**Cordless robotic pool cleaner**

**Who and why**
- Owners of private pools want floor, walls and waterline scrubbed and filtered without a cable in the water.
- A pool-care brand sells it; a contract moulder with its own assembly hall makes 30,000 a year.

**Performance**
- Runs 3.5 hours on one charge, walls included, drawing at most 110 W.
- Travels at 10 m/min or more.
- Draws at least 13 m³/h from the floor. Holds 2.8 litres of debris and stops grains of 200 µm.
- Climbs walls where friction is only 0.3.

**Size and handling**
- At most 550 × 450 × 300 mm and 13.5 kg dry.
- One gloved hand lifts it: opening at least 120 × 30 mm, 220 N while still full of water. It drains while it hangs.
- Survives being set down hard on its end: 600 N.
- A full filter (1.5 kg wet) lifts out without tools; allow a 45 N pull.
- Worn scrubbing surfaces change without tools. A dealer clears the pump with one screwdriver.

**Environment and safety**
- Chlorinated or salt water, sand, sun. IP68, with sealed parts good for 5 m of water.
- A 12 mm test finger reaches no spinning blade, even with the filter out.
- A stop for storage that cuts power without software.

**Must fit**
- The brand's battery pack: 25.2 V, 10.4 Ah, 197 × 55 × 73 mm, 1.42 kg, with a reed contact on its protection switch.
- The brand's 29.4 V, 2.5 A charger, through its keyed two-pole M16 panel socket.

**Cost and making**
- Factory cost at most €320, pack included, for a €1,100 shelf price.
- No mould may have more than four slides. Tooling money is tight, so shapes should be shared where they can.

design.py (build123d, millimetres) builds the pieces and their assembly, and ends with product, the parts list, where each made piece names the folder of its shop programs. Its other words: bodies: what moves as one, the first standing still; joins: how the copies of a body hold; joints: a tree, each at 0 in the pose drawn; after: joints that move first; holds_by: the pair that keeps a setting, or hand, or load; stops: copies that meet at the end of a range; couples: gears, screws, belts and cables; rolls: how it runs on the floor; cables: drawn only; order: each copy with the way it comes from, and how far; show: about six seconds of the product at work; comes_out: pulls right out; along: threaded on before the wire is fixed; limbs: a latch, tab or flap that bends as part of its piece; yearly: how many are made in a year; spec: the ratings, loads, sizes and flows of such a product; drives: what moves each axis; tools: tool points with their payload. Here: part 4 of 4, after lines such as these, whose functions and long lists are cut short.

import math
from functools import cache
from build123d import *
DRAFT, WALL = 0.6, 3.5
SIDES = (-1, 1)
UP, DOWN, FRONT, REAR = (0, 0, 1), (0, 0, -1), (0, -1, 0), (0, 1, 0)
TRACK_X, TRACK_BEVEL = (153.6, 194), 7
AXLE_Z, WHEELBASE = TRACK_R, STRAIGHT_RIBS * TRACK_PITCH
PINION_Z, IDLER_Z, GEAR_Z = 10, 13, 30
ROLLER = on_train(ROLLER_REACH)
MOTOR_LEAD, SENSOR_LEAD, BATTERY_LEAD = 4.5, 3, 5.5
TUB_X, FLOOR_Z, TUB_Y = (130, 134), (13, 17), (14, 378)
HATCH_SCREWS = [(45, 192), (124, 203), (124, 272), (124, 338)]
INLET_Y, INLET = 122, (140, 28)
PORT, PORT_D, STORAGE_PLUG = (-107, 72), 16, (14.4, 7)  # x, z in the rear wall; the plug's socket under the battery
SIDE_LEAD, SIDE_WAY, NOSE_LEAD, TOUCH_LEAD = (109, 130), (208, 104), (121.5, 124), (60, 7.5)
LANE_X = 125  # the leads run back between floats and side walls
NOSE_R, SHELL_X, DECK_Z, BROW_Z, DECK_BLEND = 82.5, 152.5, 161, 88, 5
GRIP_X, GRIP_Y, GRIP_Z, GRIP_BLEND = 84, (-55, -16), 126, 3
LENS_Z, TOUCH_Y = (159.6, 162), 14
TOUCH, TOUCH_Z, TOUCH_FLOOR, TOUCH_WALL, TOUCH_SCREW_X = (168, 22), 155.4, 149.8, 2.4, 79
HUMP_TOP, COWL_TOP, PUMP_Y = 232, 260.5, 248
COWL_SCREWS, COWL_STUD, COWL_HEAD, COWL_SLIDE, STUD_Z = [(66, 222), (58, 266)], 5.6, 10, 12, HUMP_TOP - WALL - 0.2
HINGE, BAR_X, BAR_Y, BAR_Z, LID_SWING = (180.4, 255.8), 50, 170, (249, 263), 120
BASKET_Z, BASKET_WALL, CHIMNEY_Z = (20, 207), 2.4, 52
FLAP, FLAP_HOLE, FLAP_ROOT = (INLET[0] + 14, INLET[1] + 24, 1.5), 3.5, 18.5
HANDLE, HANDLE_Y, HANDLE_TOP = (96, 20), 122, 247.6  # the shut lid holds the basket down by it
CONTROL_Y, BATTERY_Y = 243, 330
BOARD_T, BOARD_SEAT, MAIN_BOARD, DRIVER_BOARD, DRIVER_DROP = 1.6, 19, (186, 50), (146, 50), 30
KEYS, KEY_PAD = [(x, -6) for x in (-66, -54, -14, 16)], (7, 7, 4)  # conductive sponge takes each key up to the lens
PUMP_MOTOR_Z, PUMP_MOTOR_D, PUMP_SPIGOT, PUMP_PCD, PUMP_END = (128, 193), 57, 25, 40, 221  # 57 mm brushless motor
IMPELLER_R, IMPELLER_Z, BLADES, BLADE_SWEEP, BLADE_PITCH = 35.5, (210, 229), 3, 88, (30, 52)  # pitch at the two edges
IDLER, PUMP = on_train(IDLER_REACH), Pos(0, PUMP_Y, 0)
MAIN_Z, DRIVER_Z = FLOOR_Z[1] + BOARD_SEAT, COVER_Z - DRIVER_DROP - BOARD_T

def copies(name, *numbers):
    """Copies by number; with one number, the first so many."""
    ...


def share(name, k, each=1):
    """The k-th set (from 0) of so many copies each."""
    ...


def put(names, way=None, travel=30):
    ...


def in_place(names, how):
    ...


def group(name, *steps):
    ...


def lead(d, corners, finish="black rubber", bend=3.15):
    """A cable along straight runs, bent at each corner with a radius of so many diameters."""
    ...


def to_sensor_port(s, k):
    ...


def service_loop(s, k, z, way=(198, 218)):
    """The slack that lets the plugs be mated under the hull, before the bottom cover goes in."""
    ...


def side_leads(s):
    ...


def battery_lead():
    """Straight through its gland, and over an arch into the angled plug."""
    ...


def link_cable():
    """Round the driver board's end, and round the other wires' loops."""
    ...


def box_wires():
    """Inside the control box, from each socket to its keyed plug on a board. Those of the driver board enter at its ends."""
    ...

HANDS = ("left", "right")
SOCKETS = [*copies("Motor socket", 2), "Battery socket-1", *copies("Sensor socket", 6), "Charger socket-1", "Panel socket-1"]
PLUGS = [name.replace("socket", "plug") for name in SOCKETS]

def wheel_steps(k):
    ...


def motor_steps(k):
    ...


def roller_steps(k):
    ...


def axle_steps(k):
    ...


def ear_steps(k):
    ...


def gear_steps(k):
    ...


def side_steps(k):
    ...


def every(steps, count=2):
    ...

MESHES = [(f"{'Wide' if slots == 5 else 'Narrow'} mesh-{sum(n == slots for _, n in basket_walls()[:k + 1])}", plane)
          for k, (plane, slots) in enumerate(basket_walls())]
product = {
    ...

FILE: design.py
    "joints": [
        *({"name": f"{hand} {name}", "type": "hinge", "on": "body", "moves": f"{hand} {moves}",
           "at": [s * x, *at], "axis": [1, 0, 0]} for s, hand in zip(SIDES, HANDS)
          for name, moves, x, at in (("track", "front wheel", 163, (0, AXLE_Z)),
                                     ("rear wheel", "rear wheel", 163, (WHEELBASE, AXLE_Z)),
                                     ("idler", "idler", 145, IDLER), ("brush", "roller", 70, ROLLER))),
        {"name": "impeller", "type": "hinge", "on": "body", "moves": "impeller",
         "at": [0, PUMP_Y, IMPELLER_Z[0]], "axis": [0, 0, 1]},
        # The magnets hold the lid shut; open, it lies past centre on the cowl.
        {"name": "lid", "type": "hinge", "on": "body", "moves": "lid",
         "at": [0, *HINGE], "axis": [-1, 0, 0], "range": [0, LID_SWING]},
        {"name": "basket", "type": "slide", "on": "body", "moves": "basket", "at": [0, INLET_Y, DECK_Z],
         "axis": [0, 0, 1], "range": [0, 160], "after": {"lid": LID_SWING}, "comes_out": True, "holds_by": "hand"},
        {"name": "storage plug", "type": "slide", "on": "body", "moves": "storage plug", "at": [0, BATTERY_Y, FLOOR_Z[0]],
         "axis": list(DOWN), "range": [0, STORAGE_PLUG[1]], "comes_out": True, "holds_by": ["Storage plug-1", "Bottom cover-1"]},
    ],
    "stops": [{"joint": "lid", "at": 0, "between": ["Lid-1", "Shell-1"]},
              {"joint": "lid", "at": LID_SWING, "between": ["Lid-1", "Cowl-1"]},
              {"joint": "basket", "at": 0, "between": ["Basket-1", "Chassis-1"]},
              {"joint": "storage plug", "at": 0, "between": ["Storage plug-1", "Bottom cover-1"]}],
    "couples": [couple for k, hand in enumerate(HANDS, 1) for couple in (
        {"follows": f"{hand} idler", "drive": f"{hand} track",
         "ratio": -GEAR_Z / IDLER_Z, "between": [f"Idler gear-{k}", f"Wheel gear-{k}"]},
        {"follows": f"{hand} brush", "drive": f"{hand} idler",
         "ratio": -IDLER_Z / PINION_Z, "between": [f"Pinion-{k}", f"Idler gear-{k}"]},
        {"follows": f"{hand} rear wheel", "drive": f"{hand} track",
         "between": [f"Wheel-{k + 2}", f"Wheel-{k}"], "belt": f"Track-{k}"})],
    "limbs": [{"name": "inlet flap", "of": "Inlet flap-1", "box": [[-FLAP[0], -FLAP[1], -1], [FLAP[0], FLAP_ROOT, 3]],
               "at": [0, INLET_Y + FLAP_ROOT, CHIMNEY_Z + FLAP[2]],
               "axis": [-1, 0, 0], "range": [0, 60]}],  # the flow lifts it
    "rolls": {"along": list(FRONT), "wheels": [[f"{hand} track", f"Wheel-{k}"] for k, hand in enumerate(HANDS, 1)],
              "driven_by": "left track"},
    "drives": [*({"joint": f"{hand} track", "by": [f"Drive motor-{k}", f"Drive shaft-{k}"], "rated": 3.2, "peak": 6, "speed": 132}
                 for k, hand in enumerate(HANDS, 1)),
               {"joint": "impeller", "by": ["Pump motor-1", "Pump shaft-1"], "rated": 0.25, "peak": 0.3, "speed": 18000}],
    "tools": [{"on": "Basket-1", "at": [0, INLET_Y + 15, 90], "payload_kg": 1.5}],  # a basket of wet leaves and sand
    # Rails: 25.2 V, up to 5.4 A (10 A fuse) from the pack through the 5.5 mm lead and its 12 A plug to the driver board; 5 V, 0.5 A
    # from its step-down converter and 3.3 V, 0.4 A from the main board's regulator, through the keyed link; 12 V for the bridges'
    # controllers and 5 V for the sensors, both switched by the main board's RUN line; 29.4 V, 2.5 A from the charging socket, by
    # the main board, to the pack. Left and right gearmotor (0.7 A, 1.5 A peak): a three-phase bridge each, by the 4.5 mm leads,
    # which also carry the Hall sensors. Pump motor (3.9 A, 4.5 A peak, on walls; slower on the floor, for 75 W in all on average):
    # the third bridge, by its own leads inside the box. Four infrared sensors, two water probes and the touch board: the main
    # board's sockets, by 3 mm leads. Stop: the storage plug opens the pack's protection switch by its reed contact, and so cuts
    # every rail without the controller. The power key only asks the controller to drop RUN; a resistor drops it if the
    # controller's watchdog resets it. Each bundle of cores is drawn as one, to one of its sockets
    "cables": [
        *side_leads(-1), *side_leads(1), *box_wires(),
        lead(SENSOR_LEAD, [(TOUCH_LEAD[0], TOUCH_Y + TOUCH_LEAD[1], TOUCH_Z), (TOUCH_LEAD[0], TOUCH_Y + TOUCH_LEAD[1], 136),
                           (LANE_X, 24, 136), (LANE_X, 180, 136), *service_loop(1, 3, 136)]),
        lead(SENSOR_LEAD, [(PORT[0], TUB_Y[1] - 20, PORT[1]), (PORT[0], 348, PORT[1]), (-117.5, 334, 82), (-117.5, 328, 136),
                           (-117.5, 275, 136), *to_sensor_port(-1, 3)]),
        battery_lead(),
        lead(5, [(0, PUMP_Y, PUMP_MOTOR_Z[0]), (0, PUMP_Y, DRIVER_Z + BOARD_T)]),
        link_cable(),
    ],
    "order": [
        *every(motor_steps),
        group("brush drive", put("Roller support-1"), *every(roller_steps)),
        group("battery lid", put("Battery cover-1"), put(copies("Gland ring", 2), UP), put(["Gland-1", "Vent plug-1"], UP),
              put(copies("Gland nut", 2), DOWN), put("Gasket-2", DOWN), put(copies("Battery pad", 2), DOWN)),
        group("battery", put("Sealed box-2"), put("Battery pack-1", UP, 90),
              put("@battery lid", UP), put(share("Box screw", 1, 10), DOWN, 20), put("Rear float-1", UP)),
        group("pump motor", put(["Pump motor-1", "Pump shaft-1"]), put(copies("Pump motor screw", 4), UP)),
        group("pump", put("Pump can-1"), put("@pump motor", DOWN, 95), put("Shaft seal-3", UP)),
        # The boards' plugs go in on the bench, before each board is screwed down.
        group("control lid", put("Control cover-1"), put(copies("Socket ring", 3) + copies("Small socket ring", 8), DOWN),
              put(SOCKETS, DOWN), put(copies("Socket nut", 3) + copies("Small socket nut", 8), UP),
              put("Gasket-1", DOWN), put(["Pump O-ring-1", "Motor pad-1"], UP), put("@pump", UP), put(copies("Pump can screw", 4), UP, 20),
              put("Driver board-1", DOWN), put(copies("Driver board screw", 4), DOWN)),
        group("control unit", put("Sealed box-1"), put("Main board-1", UP, 90), put(copies("Main board screw", 4), UP, 90),
              put("@control lid", UP, 45), put(copies("Box screw", 10), DOWN, 20),
              put("Impeller-1", UP), put("Impeller screw-1", UP),
              put("Flow guide-1", UP, 90), put(copies("Guide screw", 4), UP, 80)),
        group("storage plug", put("Storage plug-1"), put("Plug magnet-1", UP)),
        # The plugs are mated last, with this group standing under the hull.
        group("bottom", put("Bottom cover-1"), put(copies("Drain flap", 2), DOWN), put(copies("Drain flap", 3, 6), REAR),
              put("Charging socket-1", REAR), put("Socket nut-4", FRONT), put("Port cap-1", REAR), put("@storage plug", DOWN),
              put("@battery", UP, 130), put("@control unit", UP, 130), put(copies("Foot screw", 8), DOWN), put(PLUGS, UP)),
        group("basket", put("Basket-1"), put("Inlet flap-1", UP, 160),
              *({"put": [name], "path": [[round(-4 * v, 2) for v in plane.z_dir], [0, 0, 160]]} for name, plane in MESHES),
              put("Basket cover-1", UP)),
        group("lid", put("Lid-1"), put("Lid stripe-1", UP), put(copies("Lid magnet", 2), DOWN)),
        group("cowl", put("Cowl-1"), put("Duct seal-1", DOWN), put(copies("Cowl screw", 4), DOWN)),
        *(group(f"{hand} eye", put(share("Sensor case", k)), put(share("Infrared sensor", k), DOWN))
          for k, hand in enumerate(HANDS)),
        group("baffle", put("Baffle-1"), put(copies("Water probe", 2), UP), put(copies("Probe nut", 2), DOWN)),
        group("top", put("Shell-1"), put(copies("Deck magnet", 2), DOWN),
              put("Small grommet-1", DOWN), put("Rim seal-1", DOWN, 100),
              put("Touch board-1", UP), put(copies("Touch board screw", 2), UP), put(copies("Key pad", len(KEYS)), UP),
              in_place(["Touch potting-1"], "poured"), put("Touch lens-1", UP),
              {"put": ["@cowl"], "path": [[0, -COWL_SLIDE, 0], [0, 0, 50]]},
              {"put": ["Inflow cover-1"], "path": [[0, 0, WALL + 0.3], [0, -50, 0], [0, 0, 110]]},
              put(copies("Inflow cover screw", 2), UP), put("@lid", UP, 110),
              *({"put": [f"Hinge pin-{k + 1}"], "path": [[-s * 18, 0, 0], [0, 0, -20], [0, -50, 0], [0, 0, -170]]}
                for k, s in enumerate(SIDES)),
              put("@left eye", DOWN, 60), put("@right eye", DOWN, 60),
              put("@baffle", DOWN, 130), put(copies("Baffle screw", 4), DOWN, 50)),
        put("Chassis-1"), *every(axle_steps, 4), put("Deflector strip-1", DOWN), put(copies("Nose grommet", 2), FRONT),
        put("Twin grommet-1", REAR, 10),
        put("@brush drive", FRONT, 110), put(copies("Support screw", 2), REAR), *every(ear_steps),
        put(copies("Float", 2), UP, 160), put("@basket", UP, 160), put("@top", UP, 260), put(copies("Shell screw", 6), DOWN),
        *every(gear_steps), *every(wheel_steps, 4), *every(side_steps), in_place(copies("Brush", 2), "wound"),
        put("@bottom", DOWN, 260), put(copies("Bottom cover screw", 2 * len(HATCH_SCREWS)), DOWN),
    ],
    "show": [
        {"move": {"storage plug": STORAGE_PLUG[1]}, "seconds": 0.3},
        {"move": {"impeller": 360, "inlet flap": 60}, "seconds": 0.3},
        {"move": {"left track": 240, "right track": 240, "impeller": 2520}, "seconds": 1.8, "steady": True},
        {"move": {"left track": 120, "right track": 120, "impeller": 3600}, "seconds": 0.9, "steady": True},
        {"move": {"lid": LID_SWING, "inlet flap": 0}, "seconds": 0.9}, {"move": {"basket": 150}, "seconds": 0.9},
        {"move": {"basket": 0}, "seconds": 0.7}, {"move": {"lid": 0}, "seconds": 0.7},
    ],
    "spec": {"size": [395, 495, 265], "grams": 12000, "volts": 25.2, "watts": 110, "ip": 68, "run_hours": 3.5,
             # 5 m of water; it presses from outside
             "loads": [*({"in": name, "bar": 0.5} for name in copies("Sealed box", 2)),
                       # lifted out by the grip while it is still full of water, and a full basket by its handle
                       {"on": "Shell-1", "newtons": 220, "way": list(FRONT), "at": [0, GRIP_Y[0] + 1, GRIP_Z + 10]},
                       # set down hard on its tail: five times its weight on the rear axles
                       *({"on": f"Axle-{k}", "newtons": 300, "way": list(FRONT), "at": [s * sum(TRACK_X) / 2, WHEELBASE, AXLE_Z]}
                         for k, s in zip((3, 4), SIDES)),
                       {"on": "Basket cover-1", "newtons": 45, "way": list(UP), "at": [0, HANDLE_Y, HANDLE_TOP - 3.6]}]},
}
